We run foundries and machining lines, and we repair our own machines. Castings and engine blocks of up to a tonne now wait for the overhead crane. We need a floor-mounted six-axis robot arm that picks up such a piece, turns it any way and sets it down in the next machine, two shifts a day, in dust and wash-down water. The control cabinet is a separate order.

Two fitters must be able to change a failed motor within a shift without taking the arm apart, and our store should hold few kinds of spares.

The maker is a machine builder that machines castings from a jobbing foundry. At 150 arms a year it won't pay for permanent moulds or press dies, and its hobbing machine has ordinary gear hobs only.

| Need | Target or limit |
|---|---|
| Payload | 1000 kg, its centre up to 500 mm ahead of the tool face and 300 mm off its axis |
| Wrist centre's reach from the floor axis | 2.7 m, at every height from 0.5 to 2.0 m |
| Turn about the floor axis | at least 270° |
| Quarter turn, stretched out with full load | at most 2.5 s |
| Speed of every axis | at least 45°/s |
| Return to a taught point | within 0.2 mm |
| Mass without cabinet | at most 5.5 t |
| Protection | IP65 |
| Supply | 400 V three-phase |
| Tool face | ISO 9409-1-200: twelve M16, 125 mm pilot, 12 mm pin |
| Our floor frames, from the floor axis | M30 anchors at (±270, ±555), (±555, ±270), (±497, ±497) mm; 24 mm pins at (350, ±545) mm |
| Works cost | about €120,000 |

---

The tonne at the end of the arm sets nearly everything. I allow 372 mm from wrist centre to tool face, so the load's centre can lie √(872² + 300²) = 922 mm from the wrist centre.

I put the shoulder 600 mm out and 1100 mm up, with a link arm of 1400 mm and a forearm of 1200 mm, offset 65. At 2.0 m height, the worst asked for, the wrist centre reaches 0.6 + √(2.602² − 0.9²) = 3.04 m. At the required 2.7 m the elbow is still bent by 57°, so it needn't work nearly straight, where it moves a load outward slowly.

My mass estimates are 900 kg for the link arm with its reducers, 750 for the forearm with its motors and 650 for the wrist. With everything level, the shoulder holds 9.81 × (3.52 + 0.65 × 2.27 + 0.75 × 1.35 + 0.9 × 0.3) = 62 kNm.

**Sixty kilonewton-metres at the shoulder**

The store wants few spares, so I look for one motor for all axes: 48 Nm at 3000 rpm, with brake and resolver. Two of them through 360:1, at a cautious 78% efficiency, give 27 kNm. Without help each would need 110 Nm, which means a second kind of motor. A counterweight 0.7 m behind the shoulder would have to weigh about 5 t, which the mass limit rules out. I choose a hydraulic cylinder with two 6-litre nitrogen accumulators, pivoted in the column's tail and pulling on a lug 350 mm from the shoulder axis.

Bore 100 and rod 50 leave 5890 mm². Charged to 126 bar, the accumulators work from 140 to about 192 bar at steady temperature, so the rod pulls 82 to 113 kN. With the link arm upright the pull passes 6 mm from the axis and does almost nothing. With it level the lever is 336 mm and takes off 35 kNm. The rod travels 499 mm and the cylinder has room for 543. At 250 bar the hoop stress in the tube's thread relief, 112 mm inside 140, is 114 MPa.

The worst place isn't the level arm. With the link arm leaning 20° forward and the forearm swung over to the back, the cylinder pulls the same way as the load: 14 + 14 = 28 kNm. That is more than my cautious 27, and the motors hold it only if the efficiency is 81% or better. With a full load the controller has to bar this swing, which lifts the wrist above 2.3 m; the brief stops at 2.0.

A leak that showed only on a dial could leave A2 with the whole 62 kNm, over twice its rated 29. So the pressure gauge has a switch, and the controller stops the arm when it opens. It is set to 90 bar, because the gas can cool to some 105 when the arm rises fast after a long rest. Before it opens, a slow loss of gas can still leave A2 with 62 − 53 × 0.336 = 44 kNm when the arm is level. So the dial has to be read every week as well, with the link arm upright and the gas at rest, when it should show 140 bar.

| Axis | Ratio | Speed | Holding need | Motors at 78% | Rated / peak |
|---|---|---|---|---|---|
| A1 | 309 | 58°/s | none | 23 kNm | 24 / 45 kNm |
| A2 | 358 and 360 | 50°/s | 28 | 27 | 29 / 70 |
| A3 | 360 | 50°/s | 26 | 27 | 29 / 54 |
| A4 | 299 | 60°/s | 9.3 | 11.2 | 11 / 18 |
| A5 | 296 | 60°/s | 9.3 | 11.1 | 11 / 15 |
| A6 | 250 | 72°/s | 2.9 | 9.4 | 5.5 / 9 |

The quarter turn sizes A1. With the motors' rotors, the stretched arm has an inertia of about 31 t·m². At 45 kNm it turns 90° in 2.2 s. One motor would take 2.9 s, so A1 gets two.

Each joint ends in a bought cycloidal reducer with its own main bearings, with a spur stage ahead of it. Play in the spur gears is then divided by the reducer: at A2, 0.3 mm at 77.5 mm radius, over 151, is 0.08 mm at the tool face. All nine drives use the same 26-tooth pinion.

At A2 one reducer would have to carry 70 kNm and hold the link arm from one side. Two share the torque and grip the hub between the column's cheeks. The far one is set over a shim ground to the measured gap, because two castings won't agree to a tenth. The near reducer's case turns with the link arm, so the two ratios differ slightly and each motor has its own servo drive. At A3 one reducer must do. It has the A2 size, takes 54 kNm alone, and has to be ordered as a special.

Friction carries the torque in the flanged joints. The tightest is A5's: 24 M12 × 65 kN × 0.15 × 0.078 m = 18 kNm against 15.

**Three drives through one elbow**

Wrist motors placed at the wrist would add about 2 kNm at A2, which has nothing to spare. They go behind the elbow. Three shafts run forward through the hollow forearm to pinions at the wrist. One turns the hollow A4 reducer, one a tube through it, and one a shaft inside the tube. Mitre gears and toothed belts in the two fork arms carry A5 and A6 on. A5's belt pulls 15,000 / 104 / 0.061 = 2.4 kN at peak before losses, of 3.6 allowed. The drum hangs between its reducer and a 100 × 150 mm bearing opposite, so neither fork arm carries it alone.

**Iron, plate and bar**

The links are hollow, curved boxes full of bearing seats. Welded up, each would need many formed plates, stress relief and the same milling, so the cost aim points to sand-cast ductile iron on patterns. Stiffness rules here: at its hose opening the link arm is 362 × 225 mm with 22 mm walls, and 41 kNm of bending gives only 19 MPa, where notched ductile iron bears about 120 in fatigue. Column, forearm and fork have walls of 26, 20 and 20 mm. Motor plates are 30 mm steel plate, cut and then milled where they locate.

Gears are 16MnCr5, hobbed and case-hardened. Most shafts are 42CrMo4. The shafts' splines have 24 teeth of module 1.5, because an ordinary gear hob cuts them. The inner teeth of the spline sleeves can't be hobbed, but a supplier can wire-cut them. Lip seals keep grease in the gear rooms and off the belts, so the belts run dry.

**Cables**

Nine motor leads and nine resolver leads start in the boxes behind the base and rise through a fixed tube in the middle of A1, so they only twist. The five pairs for the forearm's motors continue in one 63.5 mm hose, held by four clamps. Two boards on the base read the resolvers. The first also reads the counterbalance's pressure switch, whose lead rises through the same tube and crosses to the cylinder in a loop near its pivot.

**Assembly and repair**

The A1 reducer gets its wheel, cover and motors on the bench. The column is lowered over them and bolted from below, then the whole is screwed to the base, which stands on trestles. Link arm, counterbalance, forearm and the bench-built wrist follow, then the wrist motors. Each motor is held by four screws and comes away with its pinion or, if it drives the wrist, with its drive shaft, which slides off a spline. The arm has to be propped first.

**Check**

- Payload: missed as it stands. On paper four axes hold it with torque to spare, but A3 needs 26 kNm, and A2 28 in the barred pose and 27 with the arm level, each against a cautious 27, and the reducers of A3 and A5 have yet to prove their ratings. The wheels of A2 and A3 must grow from 62 to 68 teeth, with their motors set further out and A3's gear room enlarged, for 29 kNm at 45.6°/s.
- Reach: met, 3.04 m at the worst height.
- Turn: met, 300°.
- Turning the piece any way: not shown. A5 bends only 118° each way, so each pick and set-down has to be laid out.
- Quarter turn: 2.2 s estimated, to be tested.
- Axis speed: met, 50°/s at the slowest.
- Return to a point: to be tested. The spur gears alone give 0.08 mm at A2 and 0.11 at A1; reducer play and bending add to that.
- Mass: met, 4.7 t.
- IP65: seals, gaskets and cable entries are in place. To be tested.
- Supply, tool face and floor frame: met. 400 V motors; twelve M16 on 200 mm, 125 mm pilot and 12 mm pin hole; holes for the M30 anchors and 24 mm pins at the places asked.
- Motor change in a shift: missed for the two A1 motors, to be tested for the other seven. One motor type serves all nine places, but the two A1 motors stand inside the column under the counterbalance, which may have to come out first. The brief rules that out, so the column needs a side opening for them, and its strength there has to be worked out.
- Few spares: one motor, pinion and belt, but six kinds of reducer. Whether that is few enough is yours to say.
- Two shifts a day: life not shown. Gears, bearings and castings have to be worked out for your duty cycle.
- Cost: not costed. The single motor and pinion, cast links and cut plates serve it. Castings, reducers and motors have to be quoted against the €120,000.

One weak spot I accept: some wrist screws need an angled key. Two stay open. The hose bends tighter than three diameters once the link arm leans some 30° forward, and again near the elbow's limits, so it needs a longer free run. The gear rooms have no breathers, and warm grease can press past their seals: each needs one.

Three others I can't accept. The A3 and A5 reducers are loaded beyond catalogue units of their size: each must pass a life test at its rated and peak torque or grow a size with the castings round it, and A2 and A3 must then be shown to hold the added weight. The buffers stop a slow overrun, not one at full speed: the stops and the castings behind them must take full load at full speed, ½ × 31 × 1.01² = 16 kJ at A1. When the pressure switch stops the arm, A2's brakes must hold 62 kNm without the cylinder, 86 Nm at each motor if friction doesn't help, and that has yet to be shown.

The side opening, stronger stops, larger wheels, breathers and longer hose aren't in the model that follows. They, the two reducers and the proof of the brakes hold up its release.

design.py (build123d, millimetres) builds the pieces and their assembly, and ends with product, the parts list, where each made piece names the folder of its shop programs. Its other words: bodies: what moves as one, the first standing still; joins: how the copies of a body hold; joints: a tree, each at 0 in the pose drawn; loops: pins that close a linkage; couples: gears, screws, belts and cables; cables: drawn only; order: each copy with the way it comes from, and how far; show: about six seconds of the product at work; stands: false if it is held, hung or bolted down; mounted: what a wall, door or bench holds; carries: the load of its use; yearly: how many are made in a year; spec: the ratings, loads, sizes and flows of such a product; drives: what moves each axis; tools: tool points with their payload; tolerances: datums, sizes and fits that matter, by piece. Part 1 of 5:

FILE: design.py
"""KR 1000 titan: a six-axis arm for 1000 kg, with nine servo motors and a hydropneumatic counterbalance."""

import math
from collections import namedtuple
from functools import cache

from build123d import *


# ---- Axes and pose ----
A2_X, A2_Z = 600, 1100
LINK_LENGTH, A4_OFFSET, FOREARM, HAND = 1400, 65, 1200, 372
LINK_LEAN, ARM_PITCH, WRIST_BEND = -12, -8, 35  # from upright, from level, from the forearm's line
A2_ANGLE, A3_ANGLE = LINK_LEAN - 90, ARM_PITCH - LINK_LEAN + 90  # as the controller counts them

# ---- Shop sizes ----
STOCK = 4  # on cast faces that are machined
DRAFT = 1.5
LEAD_IN = 1
PLAY, GRIP, RING_GRIP = 0.04, 0.02, 0.012  # off a sliding shaft; onto the seat of a large bearing and of a small one (m5, N7)
BOND = 0.05  # off a shaft whose hub is set with retaining compound
SHRINK = {24: 0.035, 38: 0.05, 50: 0.04, 65: 0.05, 80: 0.05, 190: 0.09}  # onto a seat whose gear is shrunk on: the fit bears the peak torque, the key only clocks it
PILOT_PLAY = 0.2  # at a milled pilot: off the spigot, or onto the bore where the spigot has a catalogue size
PITCH = {3: 0.5, 4: 0.7, 6: 1, 8: 1.25, 10: 1.5, 12: 1.75, 16: 2, 20: 2.5, 22: 1.5, 24: 2, 30: 2}  # ISO 261: coarse, and fine from M22
CLEARANCE = {3: 3.4, 4: 4.5, 6: 6.6, 8: 9, 10: 11, 12: 13.5, 16: 17.5, 20: 22, 30: 33}  # ISO 273 medium
CAP_HEAD = {3: (5.5, 2.5), 4: (7, 3), 6: (10, 5), 8: (13, 6), 10: (16, 8), 12: (18, 10), 16: (24, 14), 20: (30, 17)}  # ISO 4762: head, key
PLUG = 22  # DIN 908 screw plugs, to fill and drain the gear rooms, which run in NLGI 00 grease
DRAIN = 9  # drain, vent and filling holes, which also take the hold-down screws for milling
SEALING_SCREW = 12  # shuts such a hole where it leads into a closed room
# Cap screws are of grade 12.9, nuts of class 12, and both are set with threadlocker; the joint faces of gear rooms and boxes take flange sealant

Holes = namedtuple("Holes", "plane spots d depth kind sink pitch", defaults=("plain", 0, None))  # kind: plain, reamed, tapped (blind) or threaded (through)
Seat = namedtuple("Seat", "name plane outer inner top floor lead spots keep", defaults=(None, ((0, 0),), False))  # a milled ring; lead: the level of its lead-in
Turned = namedtuple("Turned", "outside inside edge grooves ramps", defaults=((), LEAD_IN, (), {}))  # steps (diameter, z of its end), from z = 0; ramps: z of a shoulder that is a cone, and its length
Groove = namedtuple("Groove", "mouth floor start end")  # two diameters, two places
Keyseat = namedtuple("Keyseat", "shaft z key")
Key = namedtuple("Key", "width height length sunk")  # DIN 6885 A


# ---- Planes whose normal looks out of a face, and patterns on them ----
def near(y, x=0, z=0):
    return Plane((x, y, z), (1, 0, 0), (0, -1, 0))


def far(y, x=0, z=0):
    return Plane((x, y, z), (-1, 0, 0), (0, 1, 0))


def front(x, y=0, z=0):
    return Plane((x, y, z), (0, 1, 0), (1, 0, 0))


def back(x, y=0, z=0):
    return Plane((x, y, z), (0, -1, 0), (-1, 0, 0))


def top(z, x=0, y=0):
    return Plane((x, y, z), (1, 0, 0), (0, 0, 1))


def under(z, x=0, y=0):
    return Plane((x, y, z), (-1, 0, 0), (0, 0, -1))


def slanted(x, y, z, angle):
    """A face square to the arm's plane that looks along angle, counted from +x toward +z."""
    out = polar(1, angle)
    return Plane((x, y, z), (0, 1, 0), (out[0], 0, out[1]))


def drafted(plane, run):
    """Such a face on a drafted wall, so far toward the near side from where the draft starts."""
    return Plane(plane.location * Rot(0, -DRAFT, 0) * Pos(-run, 0))


def polar(radius, angle, centre=(0, 0)):
    return centre[0] + radius * math.cos(math.radians(angle)), centre[1] + radius * math.sin(math.radians(angle))


def circle_of(diameter, count, first=None):
    """A bolt circle; it straddles the +x axis unless the first angle is given."""
    return [polar(diameter / 2, (180 / count if first is None else first) + k * 360 / count) for k in range(count)]


POSTS = (30, 150, 270)  # a reducer's carrier has three posts


def groups(rows):
    """Three groups of screws, one on each post; rows: (radius, count, degrees apart)."""
    return [polar(radius, post + (k - (count - 1) / 2) * step) for post in POSTS for radius, count, step in rows for k in range(count)]


def corners(x, y, centre=(0, 0)):
    return [(centre[0] + a * x, centre[1] + b * y) for a, b in ((1, 1), (-1, 1), (-1, -1), (1, -1))]


def oblong(x0, x1, y0, y1, radius):
    return [(x0, y0, radius), (x1, y0, radius), (x1, y1, radius), (x0, y1, radius)]


# ---- Sketches and bodies that many pieces use ----
def outline(points):
    """A polygon; a point with a third number is a corner of that radius."""
    area = sum(a[0] * b[1] - b[0] * a[1] for a, b in zip(points, [*points[1:], points[0]]))
    with BuildSketch() as sketch:
        Polygon(*[p[:2] for p in (points if area > 0 else points[::-1])], align=None)
        for p in points:
            if len(p) > 2 and p[2]:
                fillet(sketch.vertices().sort_by_distance((p[0], p[1], 0))[0], p[2])
    return sketch.sketch


def slot(length, width, angle=0):
    with BuildSketch() as sketch:
        SlotOverall(length, width, rotation=angle)
    return sketch.sketch


def spun(profile, plane=Plane.XY):
    """A body of revolution about the plane's normal; profile: (radius, height) points."""
    with BuildPart() as part:
        revolve(Plane(plane.origin, plane.x_dir, -plane.y_dir) * outline(profile), Axis(plane.origin, plane.z_dir))
    return part.part


def ring(plane, outer, inner, z0, z1):
    return spun([(inner / 2, z0), (outer / 2, z0), (outer / 2, z1), (inner / 2, z1)], plane)


def prism(plane, sketch, height, draft=0, edge=0):
    """A sketch or outline raised from the plane, with draft, and its upper edge rounded."""
    with BuildPart() as part:
        extrude(plane * (outline(sketch) if isinstance(sketch, list) else sketch), height, taper=draft)
        if edge:
            fillet(part.faces().sort_by(Axis(plane.origin, plane.z_dir))[-1].edges(), edge)
    return part.part


def rib(points, y0, y1, edge=0, parting=0):
    """An outline in the arm's plane, drafted both ways from the parting."""
    sketch = outline(points) if isinstance(points, list) else points
    with BuildPart() as part:
        add(prism(near(parting), sketch, parting - y0, DRAFT, edge))
        add(prism(near(parting), sketch, y1 - parting, DRAFT, edge).mirror(near(parting)))
    return part.part


def section_of(shape):
    """The half section of a turned piece, with its outer corners chamfered."""
    def side(steps):
        starts = [0, *(z for _, z in steps)]
        return [p for (d, z), z0 in zip(steps, starts) for p in ((d / 2, z0), (d / 2, z))]

    points = [(r, z + shape.ramps.get(z, 0) * (k % 2 == 0)) for k, (r, z) in enumerate(side(shape.outside))] + side(shape.inside or [(0, shape.outside[-1][1])])[::-1]
    result = []
    for a, b, c in zip([points[-1], *points], points, [*points[1:], points[0]]):
        convex = (b[0] - a[0]) * (c[1] - b[1]) - (b[1] - a[1]) * (c[0] - b[0]) > 0
        size = min(shape.edge, math.dist(a, b) / 2.5, math.dist(b, c) / 2.5)
        square = (b[0] - a[0]) * (c[0] - b[0]) + (b[1] - a[1]) * (c[1] - b[1]) == 0
        if convex and square and b[0] > 0 and size >= 0.3:
            size = math.floor(size * 10) / 10
            result += [tuple(v + (w - v) * size / math.dist(b, end) for v, w in zip(b, end)) for end in (a, c)]
        else:
            result.append(b)
    return result


def pitch_of(holes):
    return holes.pitch or PITCH[holes.d]


def hole_cutters(holes):
    r, sink = holes.d / 2, holes.sink / 2
    profile = [(0, 0), (sink, 0), (r, r - sink)] if sink else [(0, 0), (r, 0)]
    profile.append((r, -holes.depth))
    if holes.kind == "tapped":
        core, end = r - pitch_of(holes) / 2, holes.depth + 3 * pitch_of(holes)
        profile += [(core, -holes.depth), (core, -end), (0, -end - 0.6 * core)]
    else:
        profile.append((0, -holes.depth - 0.6 * r))
    cutter = spun(profile)
    return [holes.plane.location * Pos(*spot) * cutter for spot in holes.spots]


def seat_cutters(seat):
    r, inner = seat.outer / 2, seat.inner / 2 if seat.keep else 0
    wall, island = [(r, seat.floor), (r, seat.top)], [(inner, seat.top), (inner, seat.floor)]
    if seat.lead is not None and seat.keep == "pilot":
        island = [(inner - LEAD_IN - seat.top + seat.lead, seat.top), (inner, seat.lead - LEAD_IN), (inner, seat.floor)]
    elif seat.lead is not None:
        wall = [(r, seat.floor), (r, seat.lead - LEAD_IN), (r + LEAD_IN + seat.top - seat.lead, seat.top)]
    cutter = spun(list(dict.fromkeys(wall + island)))
    return [seat.plane.location * Pos(*spot) * cutter for spot in seat.spots]


def sealed(holes):
    """The mouths of these holes, tapped for sealing screws."""
    return holes._replace(d=SEALING_SCREW, depth=20, kind="tapped")


def notch(plane):
    """The V that a gauge cartridge's pin drops into."""
    return Holes(plane.offset(1), [(0, 0)], 6, 2)


def drill(*patterns):
    """Feature: patterns of holes in the piece being built."""
    for holes in patterns:
        add(hole_cutters(holes), mode=Mode.SUBTRACT)


def mill(*seats):
    """Feature: faces, counterbores and pilots in the piece being built."""
    for seat in seats:
        add(seat_cutters(seat), mode=Mode.SUBTRACT)


# ---- Sculpted castings: lofts through sections with four elliptical corners ----
def girth(row, wall, parting):
    """A row is (back x, z, front x, z, near y, far y, then length and depth of the back near, front near, front far and back far corner)."""
    bx, bz, fx, fz, y0, y1, *sizes = row
    chord = Vector(fx - bx, 0, fz - bz)
    plane = Plane((bx, 0, bz), chord, chord.cross(Vector(0, 1, 0)))
    x0, x1, y0, y1 = wall, chord.length - wall, y0 + wall, y1 - wall
    mid = (y0 + y1) / 2 if parting is None else parting
    lean, bulge, quarters = math.tan(math.radians(DRAFT)), 0.5523, []
    for k, (x, y) in enumerate(((x0, y0), (x1, y0), (x1, y1), (x0, y1))):
        inward, across = (1 if x == x0 else -1), (1 if y == y0 else -1)
        a, b = max(sizes[2 * k] - wall, 8), max(sizes[2 * k + 1] - wall, 8)
        side = x + inward * lean * abs(y + across * b - mid)
        quarters.append([(x, mid), (side, y + across * b), (side + inward * lean * b * bulge, y + across * b * (1 - bulge)), (side + inward * a * (1 - bulge), y), (side + inward * a, y)][:: 1 if k % 2 == 0 else -1])
    edges = []
    for first, second in (quarters[:2], quarters[2:]):
        for points in (first[:2], first[1:], [first[-1], second[0]], second[:4], second[3:]):
            edges.append(Edge.make_bezier(*[plane.from_local_coords(p) for p in points]))
    return Wire(edges)


def between(rows, count):
    """Rows at even steps, on curves that pass through the given ones and never overshoot them."""
    steps = [math.dist(a[:4], b[:4]) for a, b in zip(rows, rows[1:])]
    rates = [[(v - u) / h for u, v in zip(a, b)] for a, b, h in zip(rows, rows[1:], steps)]
    slopes = [rates[0], *([2 * p * q / (p + q) if p * q > 0 else 0 for p, q in zip(a, b)] for a, b in zip(rates, rates[1:])), rates[-1]]
    result = []
    for i in range(count):
        s, k = i * sum(steps) / (count - 1), 0
        while k < len(steps) - 1 and s > steps[k]:
            s, k = s - steps[k], k + 1
        t, h = s / steps[k], steps[k]
        result.append([(1 + 2 * t) * (1 - t) ** 2 * a + t * (1 - t) ** 2 * h * p + t * t * (3 - 2 * t) * b + t * t * (t - 1) * h * q for a, b, p, q in zip(rows[k], rows[k + 1], slopes[k], slopes[k + 1])])
    return result


def lofted(rows, wall=0, parting=0, count=14):
    """The outer body, or with a wall the room inside it."""
    return Solid.make_loft([girth(row, wall, parting) for row in between(rows, count)])


def round_end(row, way, parting=0):
    """The half barrel that closes a loft at this row."""
    edges = girth(row, 0, parting).edges()
    centre = Vector((row[0] + row[2]) / 2, 0, (row[1] + row[3]) / 2)
    a, b = centre + (0, row[4], 0), centre + (0, row[5], 0)
    half = [Edge.make_line(a, edges[3] @ 0), *edges[3:7], Edge.make_line(edges[6] @ 1, b), Edge.make_line(b, a)]
    return Solid.revolve(Face(Wire(half)), 180, Axis(centre, (0, -way, 0)))


def upright(z, x0, x1, y0, y1, near_corner, far_corner):
    return (x0, z, x1, z, y0, y1, *near_corner, *near_corner, *far_corner, *far_corner)


def level(x, z0, z1, y0, y1, lower_corner, upper_corner):
    return (x, z1, x, z0, y0, y1, *upper_corner, *lower_corner, *lower_corner, *upper_corner)


# ---- Servo motor: IEC flange FF215, shaft 38 x 80 ----
MOTOR_SQUARE, MOTOR_LENGTH, MOTOR_FLANGE, MOTOR_PILOT = 192, 295, 16, 180
MOTOR_SHAFT, MOTOR_SHAFT_LENGTH = 38, 80
MOTOR_HOLES = circle_of(215, 4)
MOTOR_SOCKETS = ((24, 40), (-24, 26))  # power and resolver: place across the motor, size
SOCKET_Y, SOCKET_ALONG, PLUG_END = MOTOR_SQUARE / 2 + 16, 165, 115

# ---- Cycloidal reducers: z runs from the output face to the input side ----
Reducer = namedtuple("Reducer", "nose nose_length body flange flange_from flange_to rear length case_screw case_spots screw rows head_at sun ratio")
SHOULDER_ROWS = ((158, 6, 12), (124, 5, 15))
A1_CIRCLE = 782
A1_GEAR = Reducer(540, 20, 660, 816, 214, 240, 660, 208, 16, [p for p in circle_of(A1_CIRCLE, 30) if p[0] > -385], 20, ((205, 5, 14),), None, 200, 60)
MAIN_GEAR = Reducer(350, 30, 430, 500, 95, 135, 430, 190, 16, circle_of(468, 16), 16, SHOULDER_ROWS, None, 75, 151)
FAR_GEAR = MAIN_GEAR._replace(screw=20, rows=((135, 4, 20),), head_at=125)
A4_GEAR = Reducer(376, 17, 396, 470, 92, 127, 350, 157, 16, circle_of(432, 18), 16, ((108, 4, 20),), 116, 88, 105)
A5_GEAR = Reducer(200, 12, 300, 370, 47, 72, 300, 117, 12, circle_of(336, 12), 12, ((78, 6, 15),), None, 50, 105)
A6_GEAR = Reducer(200, 10, 244, 286, 70, 100, 220, 140, 10, circle_of(266, 16), 12, ((76, 5, 17),), None, 32, 88)
A5_SPOTS = groups([(radius, 120 // step, step) for radius, _, step in A5_GEAR.rows])  # the A5 carrier's small bolt circle is filled all round, to bear the peak torque by friction
A4_TIES = [polar(216, angle) for angle in (-60, 60)]  # two screws keep the wrist housing on the hand until both are bolted to the arm
GREASE_PORTS = {"A1": [far(330, 0, 72)], "Main": [front(250, 0, 115), near(-250, 0, 115)]}  # through the case

# ---- Spur stages, module 2.5 ----
MODULE, BACKLASH, PINION_TEETH = 2.5, 0.15, 26
A1_TEETH, MAIN_TEETH, WRIST_TEETH = 134, 62, 74
A1_CENTRES, MAIN_CENTRES, WRIST_CENTRES = (MODULE * (PINION_TEETH + teeth) / 2 for teeth in (A1_TEETH, MAIN_TEETH, WRIST_TEETH))
PINION_HUB, PINION_FACE, WHEEL_FACE = 32, 24, 22
PLATE = 30  # motor plates
SHORT_KEY, LONG_KEY, MOTOR_KEY, PINION_KEY, SMALL_KEY = Key(10, 8, 20, 5), Key(10, 8, 40, 5), Key(10, 8, 70, 5), Key(10, 8, 90, 5), Key(8, 7, 20, 4)
PULLEY_KEY = Key(8, 7, 32, 4)
KEY_ROOM = 0.3  # above a key, in the hub

# ---- Splines; their teeth are the gear hob's and not those of DIN 5480 ----
SPLINE_MODULE, SPLINE_TEETH, SPLINE_PLAY, SPLINE_BORE = 1.5, 24, 0.03, 34
SPLINE_TIP, SPLINE_NECK, NECK_LENGTH = SPLINE_MODULE * (SPLINE_TEETH + 2), 32, 16  # the hob runs out into the neck
SPLINE_PILOT, PILOT_LENGTH, SPLINE_CONE = 25, 12, 7  # a pilot and a cone lead the teeth in

# ---- Belts of pitch 8M, each set by a toothed idler on an eccentric ----
BELT_PITCH, BELT_WIDTH, PULLEY_TEETH, IDLER_TEETH, IDLER_THROW = 8, 30, 48, 30, 8
PULLEY_RADIUS, IDLER_RADIUS = (teeth * BELT_PITCH / (2 * math.pi) - 0.69 for teeth in (PULLEY_TEETH, IDLER_TEETH))

# ---- Bearings to ISO 15 and ISO 3245, and lip seals to DIN 3760: bore, outside, width ----
B6204, B6405, B6008, B6010, B6020 = (20, 47, 14), (25, 80, 21), (40, 68, 15), (50, 80, 16), (100, 150, 24)
NUP205, NU208 = (25, 52, 15), (40, 80, 18)
HK2516, HK4020, HK5520, THRUST_WASHER = (25, 32, 16), (40, 47, 20), (55, 63, 20), (25.2, 42, 2)
CROSS_SEAL, A3_SEAL, PINION_SEAL, TRUNNION_SEAL = (30, 47, 7), (40, 62, 7), (45, 62, 8), (115, 150, 12)
CUP_GRIP, SEAL_GRIP, BUSH_GRIP = 0.05, 0.08, 0.04  # oversize of a needle bearing's drawn cup, of a lip seal and of a bush
SLIDING_SEAT, END_FLOAT = 0.03, 0.3  # onto the bore for an outer ring that isn't pressed, and the gap behind one that floats
BUFFER, SMALL_BUFFER = (60, 40, 12), (30, 15, 8)  # polyurethane: diameter, height, stud
HOSE = 63.5
CLAMP_LENGTH, CLAMP_WIDTH, CLAMP_HEIGHT, CLAMP_SPOTS = 121, 30, 93, [(-47, 0), (47, 0)]  # DIN 3015-1, group 7
CLAMP_PAD = oblong(-64, 64, -20, 20, 12)

# ---- Mastering: on each axis a gauge cartridge's sprung pin finds a notch in the other link ----
# The notches lie under the pins at A1 = 0, A2 = -90, A3 = 140 and A4 = A5 = A6 = 0
A3_MASTERED, A3_GAUGE = 140, (345, -130)  # that angle, and the cartridge's place on the arm
GAUGE_THREAD, LONG_REACH, SHORT_REACH, GAUGE_GAP = 12, 37, 21, 2  # from a cartridge's shoulder to the other link; the pin's gap at rest
HOLDER_WIDTH, HOLDER_THICK, HOLDER_SPOTS = 30, 12, [(0, 41), (0, 65)]  # a bar that carries a short cartridge: its screws, from the cartridge


# ---- Base ----
FOOT, FOOT_CORNER, FOOT_HEIGHT = 610, 260, 56
BASE_TOP, DECK, DECK_THICK = 380, 170, 45
BASE_CONE = [(0, 40), (578, 40), (578, 53), (548, 70, 30), (528, 150), (424, BASE_TOP, 12), (0, BASE_TOP)]
BASE_ROOM = [(0, -STOCK), (520, -STOCK), (520, 70, 20), (502, 150, 15), (290, 150, 20), (255, DECK - DECK_THICK, 20), (0, DECK - DECK_THICK)]
BASE_WELL = [(0, DECK + STOCK), (492, DECK + STOCK, 8), (407, 363), (407, BASE_TOP + STOCK), (0, BASE_TOP + STOCK)]
DECK_RIBS, DECK_RIB = 6, [(235, 165), (235, 122), (480, 20), (535, 20), (535, 165)]
HORN, HORN_TOP = oblong(440, 606, -66, 66, 25), 545  # the end stop of A1
HORN_EAR, HORN_EAR_TOP, A1_GAUGE = oblong(456, 485, -22, 22, 6), 592, front(484, 0, 572)
DUCT_Y, DUCT = 405, [(-90, 40), (90, 40), (82, 245, 78), (-82, 245, 78)]
DUCT_END = -450
CORNER_BOSS, CORNER_BOSS_TOP = oblong(430, 622, -95, 95, 25), 185
BOX_TILT, BOX_X, BOX_Z = 13, -570, 456  # the upper inner edge of the resolver boxes
BOX_FRAME = Pos(BOX_X, 0, BOX_Z) * Rot(0, BOX_TILT, 0)
PAD_TOP, PAD_HALF = 310, 180
PASSAGE = [(-720, 140), (-570, 35, 60), (-440, 35), (-440, 145), (-515, 150, 30), (-600, 255, 40), (-720, 280)]  # the harness's way under the deck
HORN_ROOM, CORNER_ROOM, DUCT_ROOM = oblong(466, 581, -41, 41, 10), oblong(400, 598, -72, 72, 12), [(-66, -STOCK), (66, -STOCK), (59, 221, 55), (-59, 221, 55)]
PAD_ROOM, PAD_ROOM_HALF = [(-638, -STOCK), (-400, -STOCK), (-400, PAD_TOP - 25), (-572, PAD_TOP - 25, 10)], 158
ANCHOR, ANCHOR_SEAT = 30, 52
ANCHORS = corners(270, 555) + corners(555, 270) + corners(497, 497)
LOCATING_PINS = [(350, -545), (350, 545)]
SOLE_RIM, SOLE_RELIEF, ANCHOR_BOSS = 28, 22, 76
CABLE_TUBE_SEAT = 130

HOUSING_DEPTH, HOUSING_HALF, HOUSING_TOP, HOUSING_BOTTOM, HOUSING_WALL = 130, 200, -136, -365, 10
HOUSING_SPOTS = [(y, z) for y in (-140, 0, 140) for z in (-175, -335) if (y, z) != (0, -335)]
EARTH_SPOT = (-100, -255)  # the earth screw joins housing and base
BASE_PAD = Plane(BOX_FRAME * back(0).location)
BASE_SEATS = [
    Seat("reducer seat", top(DECK), A1_GEAR.nose + PILOT_PLAY, 110, STOCK, 0, STOCK),
    Seat("cable tube seat", top(DECK), CABLE_TUBE_SEAT, 110, 0, -DECK_THICK - 1, 0),
    Seat("anchor seats", top(ANCHOR_SEAT), 64, 0, FOOT_HEIGHT - ANCHOR_SEAT + 1, 0, None, ANCHORS),
    Seat("screw seats", under(DECK - DECK_THICK + 2), 34, 0, 3, 0, None, groups(A1_GEAR.rows)),
]
BASE_DRAINS = Holes(top(DECK + STOCK), circle_of(610, 6, 0), DRAIN, 30)
BASE_HOLES = [
    Holes(top(DECK), groups(A1_GEAR.rows), CLEARANCE[A1_GEAR.screw], DECK_THICK),
    Holes(top(ANCHOR_SEAT), ANCHORS, CLEARANCE[ANCHOR], FOOT_HEIGHT),
    Holes(top(FOOT_HEIGHT), LOCATING_PINS, 24, FOOT_HEIGHT + 2, "reamed"),
    Holes(BASE_PAD, [*HOUSING_SPOTS, EARTH_SPOT], 8, 20, "tapped"),
    Holes(A1_GAUGE, [(0, 0)], GAUGE_THREAD, 33, "threaded"),
    Holes(far(495, 0, DECK + GREASE_PORTS["A1"][0].origin.Z), [(0, 0)], 32, 50),  # to the A1 reducer's drain
]


def pad_outline():
    """The rear pad seen from the side: its face leans with the boxes."""
    lean = math.tan(math.radians(BOX_TILT))
    return [(BOX_X - (BOX_Z + STOCK) * lean, -STOCK), (-400, -STOCK), (-400, PAD_TOP), (BOX_X - (BOX_Z - PAD_TOP) * lean, PAD_TOP, 12)]


@cache
def base_outside():
    with BuildPart() as part:
        add(prism(top(-STOCK), oblong(-FOOT, FOOT, -FOOT, FOOT, FOOT_CORNER), FOOT_HEIGHT + STOCK, 3, 10))
        add(spun(BASE_CONE))
        add(prism(top(30), HORN, HORN_TOP - 30, DRAFT, 10))
        add(prism(top(HORN_TOP - 12), HORN_EAR, HORN_EAR_TOP - HORN_TOP + 12, DRAFT, 4))
        for angle in (-45, 45):
            add(prism(top(30), CORNER_BOSS, CORNER_BOSS_TOP - 30, 6, 8).rotate(Axis.Z, angle))
        for y in (-DUCT_Y, DUCT_Y):
            duct = prism(front(DUCT_END - 20, y), DUCT, 400)
            add(duct & prism(top(0), oblong(DUCT_END - 15, 0, -FOOT, FOOT, 0), 300, 3))
        pad = prism(near(PAD_HALF + 20), pad_outline(), 2 * PAD_HALF + 40)
        add(pad & prism(top(-STOCK), oblong(-800, -300, -PAD_HALF - 8, PAD_HALF + 8, 0), PAD_TOP + 20, DRAFT))
    return part.part


def sole_relief():
    """The foot bears on its rim and on a boss round each anchor."""
    with BuildSketch() as sketch:
        RectangleRounded(2 * (FOOT - SOLE_RIM), 2 * (FOOT - SOLE_RIM), FOOT_CORNER - SOLE_RIM)
        with Locations(*ANCHORS, *LOCATING_PINS):
            Circle(ANCHOR_BOSS / 2, mode=Mode.SUBTRACT)
    return prism(top(-STOCK), sketch.sketch, SOLE_RELIEF + STOCK)


@cache
def base_core():
    """The rooms under and over the deck; horn, bosses, ducts and pad are hollow from below."""
    with BuildPart() as part:
        add(prism(top(-STOCK), HORN_ROOM, HORN_TOP - 36, DRAFT))
        add([prism(top(-STOCK), CORNER_ROOM, CORNER_BOSS_TOP - 20, 4).rotate(Axis.Z, angle) for angle in (-45, 45)])
        add([prism(front(DUCT_END + 20, y), DUCT_ROOM, 260) for y in (-DUCT_Y, DUCT_Y)])
        add(prism(near(PAD_ROOM_HALF), PAD_ROOM, 2 * PAD_ROOM_HALF))
        add(spun([(0, 150), *BASE_CONE[-3:]]), mode=Mode.SUBTRACT)
        add([spun(BASE_ROOM), sole_relief()])
        for k in range(DECK_RIBS):
            add(prism(near(12), DECK_RIB, 24).rotate(Axis.Z, 360 * (k + 0.5) / DECK_RIBS), mode=Mode.SUBTRACT)
        add(spun(BASE_WELL))
        add(ring(top(0), CABLE_TUBE_SEAT - 2 * STOCK, 0, 100, DECK + 20))
        add(prism(near(75), PASSAGE, 150))
    return part.part


@cache
def make_base():
    with BuildPart() as part:
        add(base_outside())
        add(base_core(), mode=Mode.SUBTRACT)
        split(bisect_by=Plane.XY, keep=Keep.TOP)
        mill(*BASE_SEATS)
        drill(BASE_DRAINS, *BASE_HOLES)
    return part.part


# ---- Rotating column ----
RING_FACE, RING_THICK, RING_NUT = DECK + A1_GEAR.flange_to, 24, (16, 24, 14.8)  # ISO 4032: thread, flats, height
COLUMN_RADIUS, COLUMN_PILOT, COLUMN_WALL = 372, 690, 26
CHEEK_RADIUS, NEAR_CHEEK, NEAR_CHEEK_INSIDE, FAR_CHEEK_INSIDE, FAR_CHEEK = 310, -490, -390, 40, 280
SHOULDER = (A2_X, A2_Z)
COLUMN_ROWS = [
    (-COLUMN_RADIUS, 425, COLUMN_RADIUS, 425, -COLUMN_RADIUS, COLUMN_RADIUS, 364, 364, 364, 364, 364, 364, 364, 364),
    (-COLUMN_RADIUS, 530, COLUMN_RADIUS, 495, -COLUMN_RADIUS, COLUMN_RADIUS, 362, 362, 362, 362, 362, 362, 362, 362),
    (-COLUMN_RADIUS, 655, 376, 560, -384, 368, 360, 366, 360, 366, 350, 350, 360, 350),
    (-362, 800, 408, 618, -430, 345, 360, 400, 370, 395, 300, 290, 350, 315),
    (-305, 955, 470, 657, -475, 312, 345, 420, 385, 365, 200, 200, 320, 270),
    (-150, 1085, 545, 695, NEAR_CHEEK, 288, 270, 360, 320, 250, 110, 110, 240, 230),
    (60, 1200, 630, 742, NEAR_CHEEK, FAR_CHEEK, 160, 220, 180, 140, 50, 50, 130, 130),
    (265, 1295, 700, 792, NEAR_CHEEK, FAR_CHEEK, 70, 100, 70, 65, 18, 18, 40, 40),
    (*polar(CHEEK_RADIUS, 120, SHOULDER), *polar(CHEEK_RADIUS, -60, SHOULDER), NEAR_CHEEK, FAR_CHEEK, 30, 40, 30, 40, 8, 8, 8, 8),
]
TAIL_HALF, TAIL_GAP, KEEL_HALF = 220, 185, 45
TAIL_PIVOT, PIVOT_PIN, PIVOT_BOSS = (-662, 995), 60, 61
TAIL = [(110, 1142), (-400, 1067, 1500), (-764, 1102, 95), (-752, 924, 110), (-544, 748, 250), (-544, 452, 25), (-200, 452)]
TAIL_SCOOP = [(KEEL_HALF, 330), (KEEL_HALF, 615, 130), (TAIL_HALF + 30, 790), (TAIL_HALF + 30, 330)]  # the keel's flank, at the tail's rear
TAIL_PAD = oblong(-704, -616, 1060, 1112, 6)
TAIL_ROOM = [(-820, 1300), (-820, 800), (-668, 800), (-618, 852, 10), (-526, 775, 80), (-200, 735), (-200, 900), (160, 900), (160, 1300)]
KEEL_ROOM = [(-20, 610, 15), (20, 610, 15), (165, 770), (165, 830), (-165, 830), (-165, 770)]
KEEL_SLOT = [(-486, 478, 10), (-300, 478), (-300, 640), (-512, 640), (-512, 560, 10), (-486, 535, 10)]
TAIL_WINDOW = [(-636, 916, 11), (-326, 906, 14), (-348, 823, 14), (-478, 847, 250)]
CHEEK_WINDOW = [(-125, 800, 58), (5, 1010, 350), (250, 1132, 32), (305, 895, 60), (110, 812, 450)]
ACCESS_HOLE = (343, 912)
LINK_SLOT = [(140, 1500), (140, 880), (400, 850), (560, 778), (610, 761), (644, 761), (702, 746), (720, 640), (1000, 640), (1000, 1500)]
SADDLE = [(428, 732, 4), (450, 686), (701, 686, 6), (674, 767), (560, 767), (480, 784, 4)]  # carries the buffers of A2
SADDLE_ROOMS = [oblong(498, 640, -128, -67, 15), oblong(570, 640, -42, 6, 15)]
HOSE_TROUGH = -45  # beyond this y the saddle leaves the floor free for the hose
COLUMN_CLAMP = slanted(489, 22, 698, 122)  # keeps the hose under the rod eye's path
COVER_DIAMETER, COVER_THICK, RIM_THICK, FLANGE_PILOT = 524, 22, 35, 424
NEAR_SEAT = NEAR_CHEEK + COVER_THICK + RIM_THICK
NEAR_OUTPUT, FAR_OUTPUT = -410, -15  # output faces of the two A2 reducers
FAR_SEAT, A2_PLATE_SEAT, A2_PLATE = FAR_OUTPUT + FAR_GEAR.flange_from, FAR_CHEEK - 20, 580
SHIM, FAR_CASE_PLAY = 3.5, 1  # the far reducer lines up on the link arm, and its shim is ground to the gap that is measured there
GEAR_WELL = 528  # cast room round a main reducer's flange
RIM_SPOTS, A2_PLATE_SPOTS = circle_of(474, 12), circle_of(556, 12)
A2_BUFFERS = [drafted(slanted(689, 0, 722, math.degrees(math.atan2(26, 78))), 100), slanted(454, -85, 758, 135)]
A1_BUFFERS = [near(-KEEL_HALF, -505, 495), far(KEEL_HALF, -505, 495)]
A1_GAUGE_LUG, A1_NOTCH = [(360, 474), (447, 492, 8), (447, 594, 8), (400, 618), (360, 618)], notch(front(447, 0, A1_GAUGE.origin.Z))
A2_GAUGE_RADIUS = 328
GAUGE_LUG, A2_GAUGE = oblong(557, 643, 1380, 1454, 28), near(-417, A2_X, A2_Z + A2_GAUGE_RADIUS)

COLUMN_NEAR_SEATS = [
    Seat("cover recess", near(NEAR_SEAT, *SHOULDER), COVER_DIAMETER + 2, FLANGE_PILOT - 20, COVER_THICK + RIM_THICK + 1, 0),
    Seat("flange pilot", near(NEAR_SEAT, *SHOULDER), FLANGE_PILOT, FLANGE_PILOT - 20, 0, NEAR_SEAT - NEAR_CHEEK_INSIDE - 1, 0),
]
COLUMN_FAR_SEATS = [
    Seat("motor plate recess", far(A2_PLATE_SEAT, *SHOULDER), A2_PLATE, GEAR_WELL - 10, FAR_CHEEK - A2_PLATE_SEAT + 1, 0, FAR_CHEEK - A2_PLATE_SEAT),
    Seat("reducer seat", far(FAR_SEAT, *SHOULDER), FAR_GEAR.flange + 4, FAR_GEAR.body - 20, STOCK + 1, 0),
    Seat("reducer pilot", far(FAR_SEAT, *SHOULDER), FAR_GEAR.body + FAR_CASE_PLAY, FAR_GEAR.body - 20, 0, FAR_CHEEK_INSIDE - FAR_SEAT - 1, 0),
]
COLUMN_FOOT_SEATS = [
    Seat("ring face", under(RING_FACE), A1_GEAR.flange + 10, COLUMN_PILOT - 20, STOCK + 1, 0),
    Seat("ring pilot", under(RING_FACE), COLUMN_PILOT, COLUMN_PILOT - 20, 0, -32, 0),
]
RING_SHELF = Seat("ring shelf", top(RING_FACE + RING_THICK), A1_GEAR.flange + 10, A1_CIRCLE - RING_NUT[1] - 1, 10, 0, keep=True)  # its step keeps the nuts from turning
COLUMN_DRAINS = [
    Holes(under(600), [(430, -90), (430, 90), (-505, -230), (-505, -170)], DRAIN, 125),
    Holes(far(FAR_CHEEK + 4, *ACCESS_HOLE), circle_of(40, 3), DRAIN, 40),
    Holes(A1_BUFFERS[0], [(0, 0)], DRAIN, 2 * KEEL_HALF),
]
COLUMN_BORES = [Holes(near(NEAR_CHEEK - 1), [ACCESS_HOLE], 70, 110), Holes(near(-TAIL_GAP), [TAIL_PIVOT], PIVOT_PIN, 2 * TAIL_GAP + 2, "reamed")]
COLUMN_HOLES = [
    Holes(under(RING_FACE), [(-x, y) for x, y in A1_GEAR.case_spots], CLEARANCE[16], RING_THICK + 1),
    Holes(near(NEAR_SEAT, *SHOULDER), RIM_SPOTS, 16, 48, "threaded"),
    Holes(far(FAR_SEAT, *SHOULDER), FAR_GEAR.case_spots, 16, 45, "threaded"),
    Holes(far(A2_PLATE_SEAT, *SHOULDER), A2_PLATE_SPOTS, 12, 26, "tapped"),
    *(Holes(face, [(0, 0)], BUFFER[2], 24, "tapped") for face in (*A1_BUFFERS, *A2_BUFFERS)),
    Holes(A2_GAUGE, [(0, 0)], GAUGE_THREAD, 32, "threaded"),
    A1_NOTCH,
    Holes(COLUMN_CLAMP, CLAMP_SPOTS, 6, 12, "tapped"),
    *(Holes(Plane((*polar(COLUMN_RADIUS + 4, angle), 452), (0, 0, 1), (*polar(1, angle), 0)), [(0, 0)], DRAIN, COLUMN_WALL + 6) for angle in (54, 126)),  # wash water's way out
]


def slant_along_tail(points):
    """A cross section at the tail's rear, swept forward and down along its crease."""
    with BuildPart() as part:
        extrude(front(-600) * outline(points), 620, dir=(1, 0, -0.22))
    return part.part


def cheek_windows():
    """Drafted pockets through both cheeks and both tail plates."""
    return [
        prism(near(-260), CHEEK_WINDOW, 260, -2), prism(near(-190), CHEEK_WINDOW, 200, -2).mirror(Plane.XZ),
        *(cutter for one in [prism(near(-TAIL_GAP + 4), TAIL_WINDOW, 60, -5)] for cutter in (one, one.mirror(Plane.XZ))),
        *(spun([(0, 0), (48, 0, 4), (52, 40), (0, 40)], face(y, *TAIL_PIVOT)) for face, y in ((near, -TAIL_GAP), (far, TAIL_GAP))),
    ]


@cache
def column_outside():
    with BuildPart() as tail:
        add(rib(TAIL, -TAIL_HALF, TAIL_HALF, 14))
        scoop = slant_along_tail(TAIL_SCOOP)
        add([scoop, scoop.mirror(Plane.XZ)], mode=Mode.SUBTRACT)
    with BuildPart() as part:
        add(lofted(COLUMN_ROWS))
        add(round_end(COLUMN_ROWS[-1], 1))
        shelf = RING_FACE + RING_THICK
        add(spun([(0, RING_FACE - STOCK), (A1_GEAR.flange / 2, RING_FACE - STOCK), (A1_GEAR.flange / 2, shelf + 2), (COLUMN_RADIUS - 10, shelf + 11), (0, shelf + 11)]))
        add(tail.part)
        add([rib(SADDLE, -150, 30), rib(GAUGE_LUG, A2_GAUGE.origin.Y, 5, 4), rib(A1_GAUGE_LUG, -20, 20, 3), rib(TAIL_PAD, 6 - TAIL_HALF, TAIL_HALF - 6, 3)])
        add(cheek_windows(), mode=Mode.SUBTRACT)
    return part.part


@cache
def column_core():
    """The hollow, the slots for link arm and counterbalance, and the cored seats."""
    with BuildPart() as part:
        add(lofted(COLUMN_ROWS, COLUMN_WALL))
        add(prism(near(TAIL_GAP), TAIL_ROOM, 2 * TAIL_GAP))
        add(slant_along_tail(KEEL_ROOM) & prism(top(500), oblong(-515, -100, -200, 200, 0), 400))
        add([ring(near(0, *SHOULDER), 580, 0, -NEAR_CHEEK_INSIDE, -NEAR_CHEEK), ring(far(0, *SHOULDER), 584, 0, FAR_CHEEK_INSIDE, FAR_CHEEK)], mode=Mode.SUBTRACT)
        add([spun([(0, PIVOT_BOSS), (64, PIVOT_BOSS, 6), (74, TAIL_GAP + 5), (0, TAIL_GAP + 5)], face(0, *TAIL_PIVOT)) for face in (near, far)], mode=Mode.SUBTRACT)
        add([prism(near(HOSE_TROUGH), SADDLE, 150 + HOSE_TROUGH), prism(COLUMN_CLAMP, CLAMP_PAD, -24)], mode=Mode.SUBTRACT)
        add([prism(near(FAR_CHEEK_INSIDE), LINK_SLOT, FAR_CHEEK_INSIDE - NEAR_CHEEK_INSIDE), *(prism(top(712), room, 90) for room in SADDLE_ROOMS)])
        add([prism(near(18), KEEL_SLOT, 36), ring(near(0, *TAIL_PIVOT), 32, 0, -TAIL_GAP, TAIL_GAP)])
        add(ring(top(RING_FACE), 760, 0, -STOCK, 30), mode=Mode.SUBTRACT)
        add(ring(top(RING_FACE), COLUMN_PILOT - 2 * STOCK, 0, -STOCK, 40))
        cover, pilot = COVER_DIAMETER / 2 - STOCK, FLANGE_PILOT / 2 - STOCK
        add(spun([(0, -60), (pilot, -60), (pilot, STOCK), (cover, STOCK), (cover, 70), (0, 70)], near(NEAR_SEAT, *SHOULDER)))
        pilot = FAR_GEAR.body / 2 - STOCK
        add(spun([(0, -60), (pilot, -60), (pilot, STOCK), (GEAR_WELL / 2, STOCK, 6), (GEAR_WELL / 2, 215), (0, 215)], far(FAR_SEAT, *SHOULDER)))
    return part.part


@cache
def make_column():
    with BuildPart() as part:
        add(column_outside())
        add(column_core(), mode=Mode.SUBTRACT)
        mill(*COLUMN_NEAR_SEATS, *COLUMN_FAR_SEATS, *COLUMN_FOOT_SEATS, RING_SHELF)
        drill(*COLUMN_DRAINS, *COLUMN_BORES, *COLUMN_HOLES)
    return part.part


# ---- Link arm: the origin on A2, z toward A3 ----
HUB_RADIUS, HUB_NEAR, HUB_FAR, LINK_PARTING, LINK_WALL = 305, -380, -35, -350, 22
BOSS_RADIUS, BOSS_NEAR, BOSS_FAR = 222, -480, -320
ELBOW = (0, LINK_LENGTH)
LINK_ROWS = [
    upright(0, -HUB_RADIUS, HUB_RADIUS, HUB_NEAR, HUB_FAR, (22, 22), (20, 20)),
    upright(100, -292, 303, HUB_NEAR, HUB_FAR, (22, 22), (20, 20)),
    upright(200, -244, 294, HUB_NEAR, HUB_FAR, (24, 24), (20, 20)),
    upright(320, -182, 272, HUB_NEAR, -40, (26, 24), (22, 22)),
    upright(460, -160, 246, -386, -70, (30, 28), (25, 25)),
    upright(620, -156, 220, -412, -140, (32, 32), (25, 25)),
    upright(780, -160, 202, -440, -215, (32, 32), (25, 25)),
    upright(930, -166, 190, -462, -245, (32, 32), (25, 25)),
    upright(1080, -182, 192, -476, -256, (30, 30), (25, 25)),
    upright(1240, -210, 210, BOSS_NEAR, -268, (20, 22), (20, 20)),
    upright(LINK_LENGTH, -BOSS_RADIUS, BOSS_RADIUS, BOSS_NEAR, -272, (12, 16), (14, 14)),
]
NEAR_LEDGE = NEAR_OUTPUT + MAIN_GEAR.flange_to
A3_OUTPUT, POCKET_FLOOR = -345, -385
ELBOW_WINDOW, ELBOW_SPOKE = 392, 40
OVAL = (-12, 795, 280, 96)  # the hose's way out: x, z, length, width
HOSE_ENTRY = (78, 560, 280, 90)  # x, z, length, width
LINK_CLAMP = Plane(far(-40, 175, 360).location * Rot(0, 0, -32))
ROD_PIN_AT, ROD_LUG, ROD_LUG_NEAR = polar(350, 184), 58, -135
ROD_LUG_POCKETS = [(-303, -84), (-310, 38)]
PIN_LOCK = back(ROD_PIN_AT[0] - 62, -100, ROD_PIN_AT[1])  # the head of the screw that keeps the rod pin from turning
STOP_LUG = [(240, 181), (336, 252, 6), (296, 345, 10), (200, 400)]  # meets its buffer 1 degree beyond the range
RIM_SLOT, RIM_SLOT_WALL = (-19, -240, 270, 100, 26), 14  # its middle (degrees and y), length, width and depth
CLAMP_BAR_Z, CLAMP_BAR_SPOTS, CLAMP_BAR_SEAT = 1045, [(-100, 0), (100, 0)], -484
A3_NOTCH_Y, A3_NOTCH = -254, polar(math.hypot(*A3_GAUGE), math.degrees(math.atan2(*A3_GAUGE[::-1])) + 90 - A3_MASTERED, ELBOW)

LINK_NEAR_SEATS = [
    Seat("reducer seat", near(NEAR_LEDGE), MAIN_GEAR.flange + 4, MAIN_GEAR.rear - 20, STOCK + 1, 0),
    Seat("reducer pilot", near(NEAR_LEDGE), MAIN_GEAR.rear + PILOT_PLAY, MAIN_GEAR.rear - 20, 0, -41, 0),
    Seat("screw seats", near(POCKET_FLOOR, *ELBOW), 28, 0, STOCK, 0, None, [(-x, -z) for x, z in groups(MAIN_GEAR.rows)]),
]
LINK_FAR_SEATS = [
    Seat("A2 carrier seat", far(FAR_OUTPUT - SHIM), FAR_GEAR.nose + PILOT_PLAY, 190, 11 + SHIM, 0, 10 + SHIM),
    Seat("A3 carrier seat", far(A3_OUTPUT, *ELBOW), MAIN_GEAR.nose + PILOT_PLAY, 190, BOSS_FAR - A3_OUTPUT + 1, 0, BOSS_FAR - A3_OUTPUT),
]
LINK_DRAINS = [Holes(far(0), circle_of(140, 4), DRAIN, 70), Holes(far(-240, 0, CLAMP_BAR_Z), CLAMP_BAR_SPOTS, DRAIN, 45)]
LINK_HOLES = [
    Holes(near(NEAR_LEDGE), MAIN_GEAR.case_spots, 16, 45, "threaded"),
    Holes(far(FAR_OUTPUT - SHIM), groups(FAR_GEAR.rows), FAR_GEAR.screw, 52 - SHIM, "threaded"),
    Holes(near(POCKET_FLOOR, *ELBOW), LINK_NEAR_SEATS[2].spots, CLEARANCE[16], 42),
    Holes(near(CLAMP_BAR_SEAT, 0, CLAMP_BAR_Z), CLAMP_BAR_SPOTS, 12, 42, "threaded"),
    Holes(LINK_CLAMP, CLAMP_SPOTS, 6, 12, "tapped"),
    Holes(PIN_LOCK.offset(5), [(0, 0)], 12, 43, "threaded"),
    *(Holes(face, [(0, 0)], 20, HUB_RADIUS - GEAR_WELL // 2 + 1) for y in [NEAR_OUTPUT + GREASE_PORTS["Main"][0].origin.Z] for face in (back(-HUB_RADIUS, y), under(-HUB_RADIUS, 0, y))),  # to the reducer's grease ports
    notch(near(HUB_NEAR, 0, A2_GAUGE_RADIUS)),
    notch(far(A3_NOTCH_Y, *A3_NOTCH)),
    Holes(far(HUB_FAR + 3), [(-ROD_PIN_AT[0], ROD_PIN_AT[1])], PIVOT_PIN, 110, "reamed"),
]


def spoked_windows(diameter, spoke, hub_blend, tip):
    """Three windows between three spokes, one on each group of a carrier's screws."""
    with BuildSketch() as sketch:
        Circle(diameter / 2)
        for post in POSTS:
            Rectangle(diameter, spoke, rotation=post + 180, align=(Align.MIN, Align.CENTER), mode=Mode.SUBTRACT)
        fillet([v for v in sketch.vertices() if math.hypot(v.X, v.Y) < diameter / 4], hub_blend)
        fillet([v for v in sketch.vertices() if math.hypot(v.X, v.Y) > diameter / 2 - 1], tip)
    return sketch.sketch


def rod_lug():
    with BuildSketch() as sketch:
        add(outline([(-150, -190), (ROD_PIN_AT[0] - ROD_LUG - 8, ROD_PIN_AT[1] - 56, ROD_LUG - 4), (ROD_PIN_AT[0] - ROD_LUG - 8, ROD_PIN_AT[1] + 56, ROD_LUG - 4), (-150, 160)]))
    return prism(near(HUB_FAR + 3), sketch.sketch, HUB_FAR + 3 - ROD_LUG_NEAR)


@cache
def link_body():
    with BuildPart() as part:
        add(lofted(LINK_ROWS, parting=LINK_PARTING, count=22))
        add([round_end(LINK_ROWS[0], -1, LINK_PARTING), round_end(LINK_ROWS[-1], 1, LINK_PARTING)])
        add(spun([(0, -20), (205, -20), (200, FAR_OUTPUT + 10 - HUB_FAR, 4), (0, FAR_OUTPUT + 10 - HUB_FAR)], far(HUB_FAR)))
        add(prism(LINK_CLAMP, CLAMP_PAD, -22, -5))
        add([spun([(0, -20), (30, -20), (26, 0, 3), (0, 0)], near(CLAMP_BAR_SEAT, x, CLAMP_BAR_Z)) for x, _ in CLAMP_BAR_SPOTS])
        add(spun([(0, 0), (262, 0, 10), (275, 90), (0, 90)], far(BOSS_FAR, *ELBOW)), mode=Mode.SUBTRACT)
        windows = spoked_windows(ELBOW_WINDOW - 12, ELBOW_SPOKE + 6, 90, 12).rotate(Axis.Z, 180)
        add([prism(near(POCKET_FLOOR - STOCK + 1, *ELBOW), face, 110, -4) for face in windows.faces()], mode=Mode.SUBTRACT)
    return part.part


def rod_lug_cores():
    """The pin's bore, and a pocket to either side of it."""
    return [ring(near(0, *spot), d, 0, -HUB_FAR - 3, -y) for spot, d, y in ((ROD_PIN_AT, PIVOT_PIN - 2 * STOCK, ROD_LUG_NEAR), *((spot, 32, ROD_LUG_NEAR + 22) for spot in ROD_LUG_POCKETS))]


def link_lugs():
    return [rod_lug(), prism(near(-75), STOP_LUG, 80)]

@cache
def link_core():
    """The beam's hollow, the hub's grease room, and the cored seats."""
    with BuildPart() as part:
        add(lofted(LINK_ROWS[1:], LINK_WALL, None))
        add(ring(near(0), 2 * HUB_RADIUS - 8, 0, 0, 500), mode=Mode.SUBTRACT)
        add(spun([(0, 200), (300, 200), (300, LINK_WALL - BOSS_FAR, 15), (BOSS_RADIUS, LINK_WALL - BOSS_FAR, 15), (BOSS_RADIUS, 500), (0, 500)], near(0, *ELBOW)), mode=Mode.SUBTRACT)
        add(ring(far(A3_OUTPUT, *ELBOW), 32, 0, -108, 0))
        x, z, length, width = OVAL
        add(prism(near(-380, x, z), slot(length, width, 90), 100))
        x, z, length, width = HOSE_ENTRY
        add(prism(near(-40, x, z), slot(length, width, 120), 170))
        pilot, ledge = MAIN_GEAR.rear / 2 - STOCK, -NEAR_LEDGE
        add(spun([(0, -10), (30, -10), (30, 62), (272, 62, 20), (276, ledge - 40, 15), (pilot, ledge - 40), (pilot, ledge + STOCK), (GEAR_WELL / 2, ledge + STOCK, 6), (GEAR_WELL / 2, 400), (0, 400)], near(0)))
        add(rim_slot(RIM_SLOT_WALL), mode=Mode.SUBTRACT)
        for face, top_level in ((far(FAR_OUTPUT - SHIM), 20), (far(A3_OUTPUT, *ELBOW), 35)):
            add(spun([(0, -8), (96, -8), (100, STOCK), (MAIN_GEAR.nose / 2 - STOCK, STOCK), (MAIN_GEAR.nose / 2 - STOCK, top_level), (0, top_level)], face))
    return part.part


def rim_slot(wall=0):
    angle, y, length, width, depth = RIM_SLOT
    x, z = polar(HUB_RADIUS - 80 - wall, angle)
    with BuildPart() as part:
        add(prism(slanted(x, y, z, angle), slot(length + 2 * wall, width + 2 * wall, 90), 110))
        add(ring(near(0), 2 * (HUB_RADIUS - depth - wall), 0, 0, 400), mode=Mode.SUBTRACT)
    return part.part


@cache
def make_link_arm():
    with BuildPart() as part:
        add(link_body())
        add(link_lugs())
        add([link_core(), rim_slot(), *rod_lug_cores()], mode=Mode.SUBTRACT)
        mill(*LINK_NEAR_SEATS, *LINK_FAR_SEATS)
        drill(*LINK_DRAINS, *LINK_HOLES)
    return part.part


# ---- Arm: the origin on A3, x toward the wrist ----
ARM_REAR, ARM_FRONT, ARM_RADIUS, ARM_WALL, ARM_PILOT = -290, 435, 235, 20, 380
ARM_ROWS = [
    level(ARM_REAR - STOCK, -178, 272, -218, 218, (130, 110), (50, 50)),
    level(-150, -200, 288, -206, 206, (160, 140), (70, 70)),
    level(0, -232, 296, -200, 200, (200, 180), (100, 100)),
    level(130, -226, 299, -204, 204, (220, 190), (140, 140)),
    level(230, -192, 300, -214, 214, (220, 203), (180, 180)),
    level(330, -173, 300, -229, 229, (224, 220), (214, 214)),
    level(ARM_FRONT + STOCK, A4_OFFSET - ARM_RADIUS, A4_OFFSET + ARM_RADIUS, -ARM_RADIUS, ARM_RADIUS, (229, 229), (229, 229)),
]
A3_SEAT = A3_OUTPUT + MAIN_GEAR.flange_to
A3_BARREL = [(0, -110), (190, -110, 40), (272, -40, 80), (275, 0), (266, STOCK - A3_SEAT, 6), (0, STOCK - A3_SEAT)]
A3_BOX, A3_ROOM, A3_ROOM_FLOOR, A3_PLATE_SEAT = oblong(-240, 240, -134, 190, 70), oblong(-152, 152, -86, 104, 55), 162, 235
A3_PLATE = oblong(-228, 228, -122, 178, 58)
A3_PLATE_SPOTS = [(x, z) for x in (-120, 120) for z in (-106, 162)] + [(x, z) for x in (-212, 212) for z in (-40, 100)]
A3_DOWELS = [(-212, 30), (212, 30)]
A3_MOTOR_ANGLES = (25, 155)
WRIST_MOTOR_ANGLES = (270, math.degrees(math.atan2(3, 4)), 180 - math.degrees(math.atan2(3, 4)))  # A4, A5, A6, seen from behind
WRIST_MOTOR_SPOTS = [polar(WRIST_CENTRES, angle) for angle in WRIST_MOTOR_ANGLES]
ARM_LUGS, ARM_LUG_TOP = (-215, 405), 362
SIDE_LUG, SIDE_LUG_FACE = [(332, 60, 8), (428, -7, 8), (428, 150, 10), (372, 262, 10), (335, 262, 8), (312, 170, 10)], -330  # carries the A3 buffers and the hose
SIDE_LUG_ROOM = [(356, 68, 14), (404, 68, 14), (404, 150, 14), (380, 196, 6), (346, 170, 6)]
A3_BUFFERS = [drafted(slanted(380, -100, 26.5, 270 - math.degrees(math.atan2(67, 96))), 188), drafted(slanted(324, -100, 218, 90 + math.degrees(math.atan2(4, 1))), 196)]
GAUGE_RIB, A3_HOLDER = [(316, -104, 5), (374, -104, 5), (414, 30), (340, 80)], near(A3_NOTCH_Y + SHORT_REACH, *A3_GAUGE)
BRACKET_SPOTS = [(355, 110), (405, 110)]
WRIST_DOWEL = (216, 0)  # lines the three pinion shafts up with their motors
ARM_MOTOR_FACE, ARM_WRIST_FACE = back(ARM_REAR, 0, A4_OFFSET), front(ARM_FRONT, 0, A4_OFFSET)

ARM_NEAR_SEATS = [
    Seat("reducer seat", near(A3_SEAT), MAIN_GEAR.flange + 36, MAIN_GEAR.rear - 20, STOCK + 6, 0),
    Seat("reducer pilot", near(A3_SEAT), MAIN_GEAR.rear + PILOT_PLAY, MAIN_GEAR.rear - 20, 0, -41, 0),
]
ARM_FAR_SEATS = [
    Seat("bearing seat", far(A3_ROOM_FLOOR), B6008[1], 48, 1, -B6008[2], 0),
    Seat("seal seat", far(A3_ROOM_FLOOR - B6008[2]), A3_SEAL[1], 48, 0, -A3_SEAL[2] - 2, 0),
]
ARM_FRONT_SEATS = [
    Seat("wrist face", ARM_WRIST_FACE, 2 * ARM_RADIUS + 20, ARM_PILOT - 20, STOCK + 1, 0),
    Seat("wrist pilot", ARM_WRIST_FACE, ARM_PILOT, ARM_PILOT - 20, 0, -41, 0),
]
ARM_REAR_SEATS = [
    Seat("motor seats", ARM_MOTOR_FACE, 256, 150, STOCK + 1, 0, None, WRIST_MOTOR_SPOTS),
    Seat("motor pilots", ARM_MOTOR_FACE, MOTOR_PILOT + PILOT_PLAY, 150, 0, -8, 0, WRIST_MOTOR_SPOTS),
]
ARM_DRAINS = [Holes(far(A3_ROOM_FLOOR + 1), corners(95, 45, (0, 10)), DRAIN, 32), Holes(back(ARM_REAR - STOCK, 0, A4_OFFSET), [(140, -85), (160, -50), (0, 173)], DRAIN, 36)]
ARM_HOLES = [
    Holes(near(A3_SEAT), MAIN_GEAR.case_spots, 16, 34, "tapped"),
    Holes(far(A3_PLATE_SEAT), A3_PLATE_SPOTS, 12, 26, "tapped"),
    Holes(far(A3_PLATE_SEAT), A3_DOWELS, 12, 22, "reamed"),
    Holes(ARM_WRIST_FACE, A4_GEAR.case_spots, 16, 40, "tapped"),
    Holes(ARM_WRIST_FACE, [WRIST_DOWEL], 12, 22, "reamed"),
    *map(sealed, ARM_DRAINS),
    Holes(ARM_MOTOR_FACE, [(x + u, y + v) for x, y in WRIST_MOTOR_SPOTS for u, v in MOTOR_HOLES], 12, 32, "threaded"),
    *(Holes(face, [(0, 0)], BUFFER[2], 20, "tapped") for face in A3_BUFFERS),
    Holes(A3_HOLDER, HOLDER_SPOTS, 6, 14, "tapped"),
    Holes(near(SIDE_LUG_FACE), BRACKET_SPOTS, 10, 22, "tapped"),
    *(Holes(top(ARM_LUG_TOP, x), [(0, 0)], 16, 30, "tapped") for x in ARM_LUGS),  # for eyebolts
]


@cache
def arm_outside():
    with BuildPart() as part:
        add(lofted(ARM_ROWS))
        add(spun(A3_BARREL, near(0)))
        add(prism(far(20), A3_BOX, A3_PLATE_SEAT + STOCK - 20, DRAFT))
        add(prism(near(-100), SIDE_LUG, -SIDE_LUG_FACE - 100, DRAFT, 5))
        add(prism(near(-100), GAUGE_RIB, -A3_HOLDER.origin.Y - 100, DRAFT, 4))
        for x in ARM_LUGS:
            add(rib([(x - 30, 250), (x + 28, 250), (x + 22, ARM_LUG_TOP, 6), (x - 22, ARM_LUG_TOP, 6)], -26, 26, 4))
        add(prism(far(A3_ROOM_FLOOR), A3_ROOM, 100, -2), mode=Mode.SUBTRACT)
    return part.part


@cache
def arm_core():
    """The hollow and the cored seats."""
    with BuildPart() as part:
        add(lofted(ARM_ROWS, ARM_WALL) & prism(front(ARM_REAR + 28), oblong(-300, 300, -300, 400, 0), ARM_FRONT - ARM_REAR - 80))
        add(prism(far(A3_ROOM_FLOOR - 26), oblong(-180, 180, -114, 132, 80), 100), mode=Mode.SUBTRACT)
        add(ring(near(A3_SEAT), 540, 0, -46, 20), mode=Mode.SUBTRACT)
        add(prism(near(-150), SIDE_LUG_ROOM, 146))
        add(spun([(0, -294), (178, -294, 20), (246, -236, 55), (246, -54, 10), (222, -46), (222, -40), (MAIN_GEAR.rear / 2 - STOCK, -40), (MAIN_GEAR.rear / 2 - STOCK, 20), (0, 20)], near(A3_SEAT)))
        add(ring(far(A3_ROOM_FLOOR), A3_SEAL[1] - 2 * STOCK, 0, -40, 0))
        add(ring(ARM_WRIST_FACE, ARM_PILOT - 2 * STOCK, 0, -70, STOCK))
        add([ring(Plane(ARM_MOTOR_FACE.location * Pos(*spot)), 160, 0, -40, STOCK) for spot in WRIST_MOTOR_SPOTS])
    return part.part


@cache
def make_arm():
    with BuildPart() as part:
        add(arm_outside())
        add(arm_core(), mode=Mode.SUBTRACT)
        add(prism(far(A3_PLATE_SEAT), oblong(-250, 250, -144, 200, 0), 20), mode=Mode.SUBTRACT)
        mill(*ARM_NEAR_SEATS, *ARM_FAR_SEATS, *ARM_FRONT_SEATS, *ARM_REAR_SEATS)
        drill(*ARM_DRAINS, *ARM_HOLES)
    return part.part


# ---- Wrist fork: the origin where A4, A5 and A6 meet ----
A4_OUTPUT, A4_PLATE_THICK = 672 - FOREARM, 18
FORK_FACE, FORK_PILOT, FORK_WALL = A4_OUTPUT + A4_PLATE_THICK, 136, 16
CROSS_X = -296  # the cross shafts, one belt's span behind A5
FAR_SHIFT = 32  # the far side carries the larger bevel pair and the A5 reducer
NEAR_RIM, NEAR_FLOOR, NEAR_INSIDE = -213, -160, -125
FAR_RIM, FAR_FLOOR, A5_OUTPUT = FAR_SHIFT - NEAR_RIM, FAR_SHIFT - NEAR_FLOOR, 162
FORK_END, FORK_WAIST, BELT_ROOM, CARTRIDGE_SEAT = 116, 105, 92, 130
FORK_ROWS = [
    level(FORK_FACE - STOCK, -163, 163, -163, 163, (155, 155), (155, 155)),
    level(-470, -174, 174, -176, 178, (164, 164), (164, 164)),
    level(-410, -190, 190, -196, 202, (178, 182), (178, 182)),
    level(-350, -186, 186, -203, 226, (160, 182), (160, 182)),
    level(-280, -163, 163, -204, 234, (100, 160), (100, 160)),
    level(-200, -124, 124, -202, 232, (44, 100), (44, 100)),
]
FORK_GAP = [(200, -260), (-372, -260), (-208, -70, 60), (-208, 70, 60), (-372, 260), (200, 260)]
COVER_SPOTS = [polar(103, a, (x, 0)) for x, angles in ((0, (-90, -30, 30, 90)), (CROSS_X, (90, 150, 210, 270))) for a in angles] + corners(-CROSS_X / 6, 94, (CROSS_X / 2, 0))
FITTED_SPOTS = [(-246, 100), (-246, -100)]
CARTRIDGE_SCREW, CARTRIDGE_SPOTS = 10, circle_of(150, 6) + circle_of(150, 2, 0)  # no head stands under a run of the belt
A5_BUFFERS = [slanted(-258, 0, side * 128, side * 41) for side in (1, -1)]
A5_GAUGE_LUG, A5_GAUGE = oblong(-24, 24, 100, 165, 20), far(184, 0, 141)
TENSIONER_Z = PULLEY_RADIUS - IDLER_RADIUS + IDLER_THROW
TENSIONER_SEATS = [Seat("tensioner seat", face(y, CROSS_X / 2, TENSIONER_Z), 60, 0, STOCK + 1, 0) for face, y in ((near, NEAR_FLOOR), (far, FAR_FLOOR))]
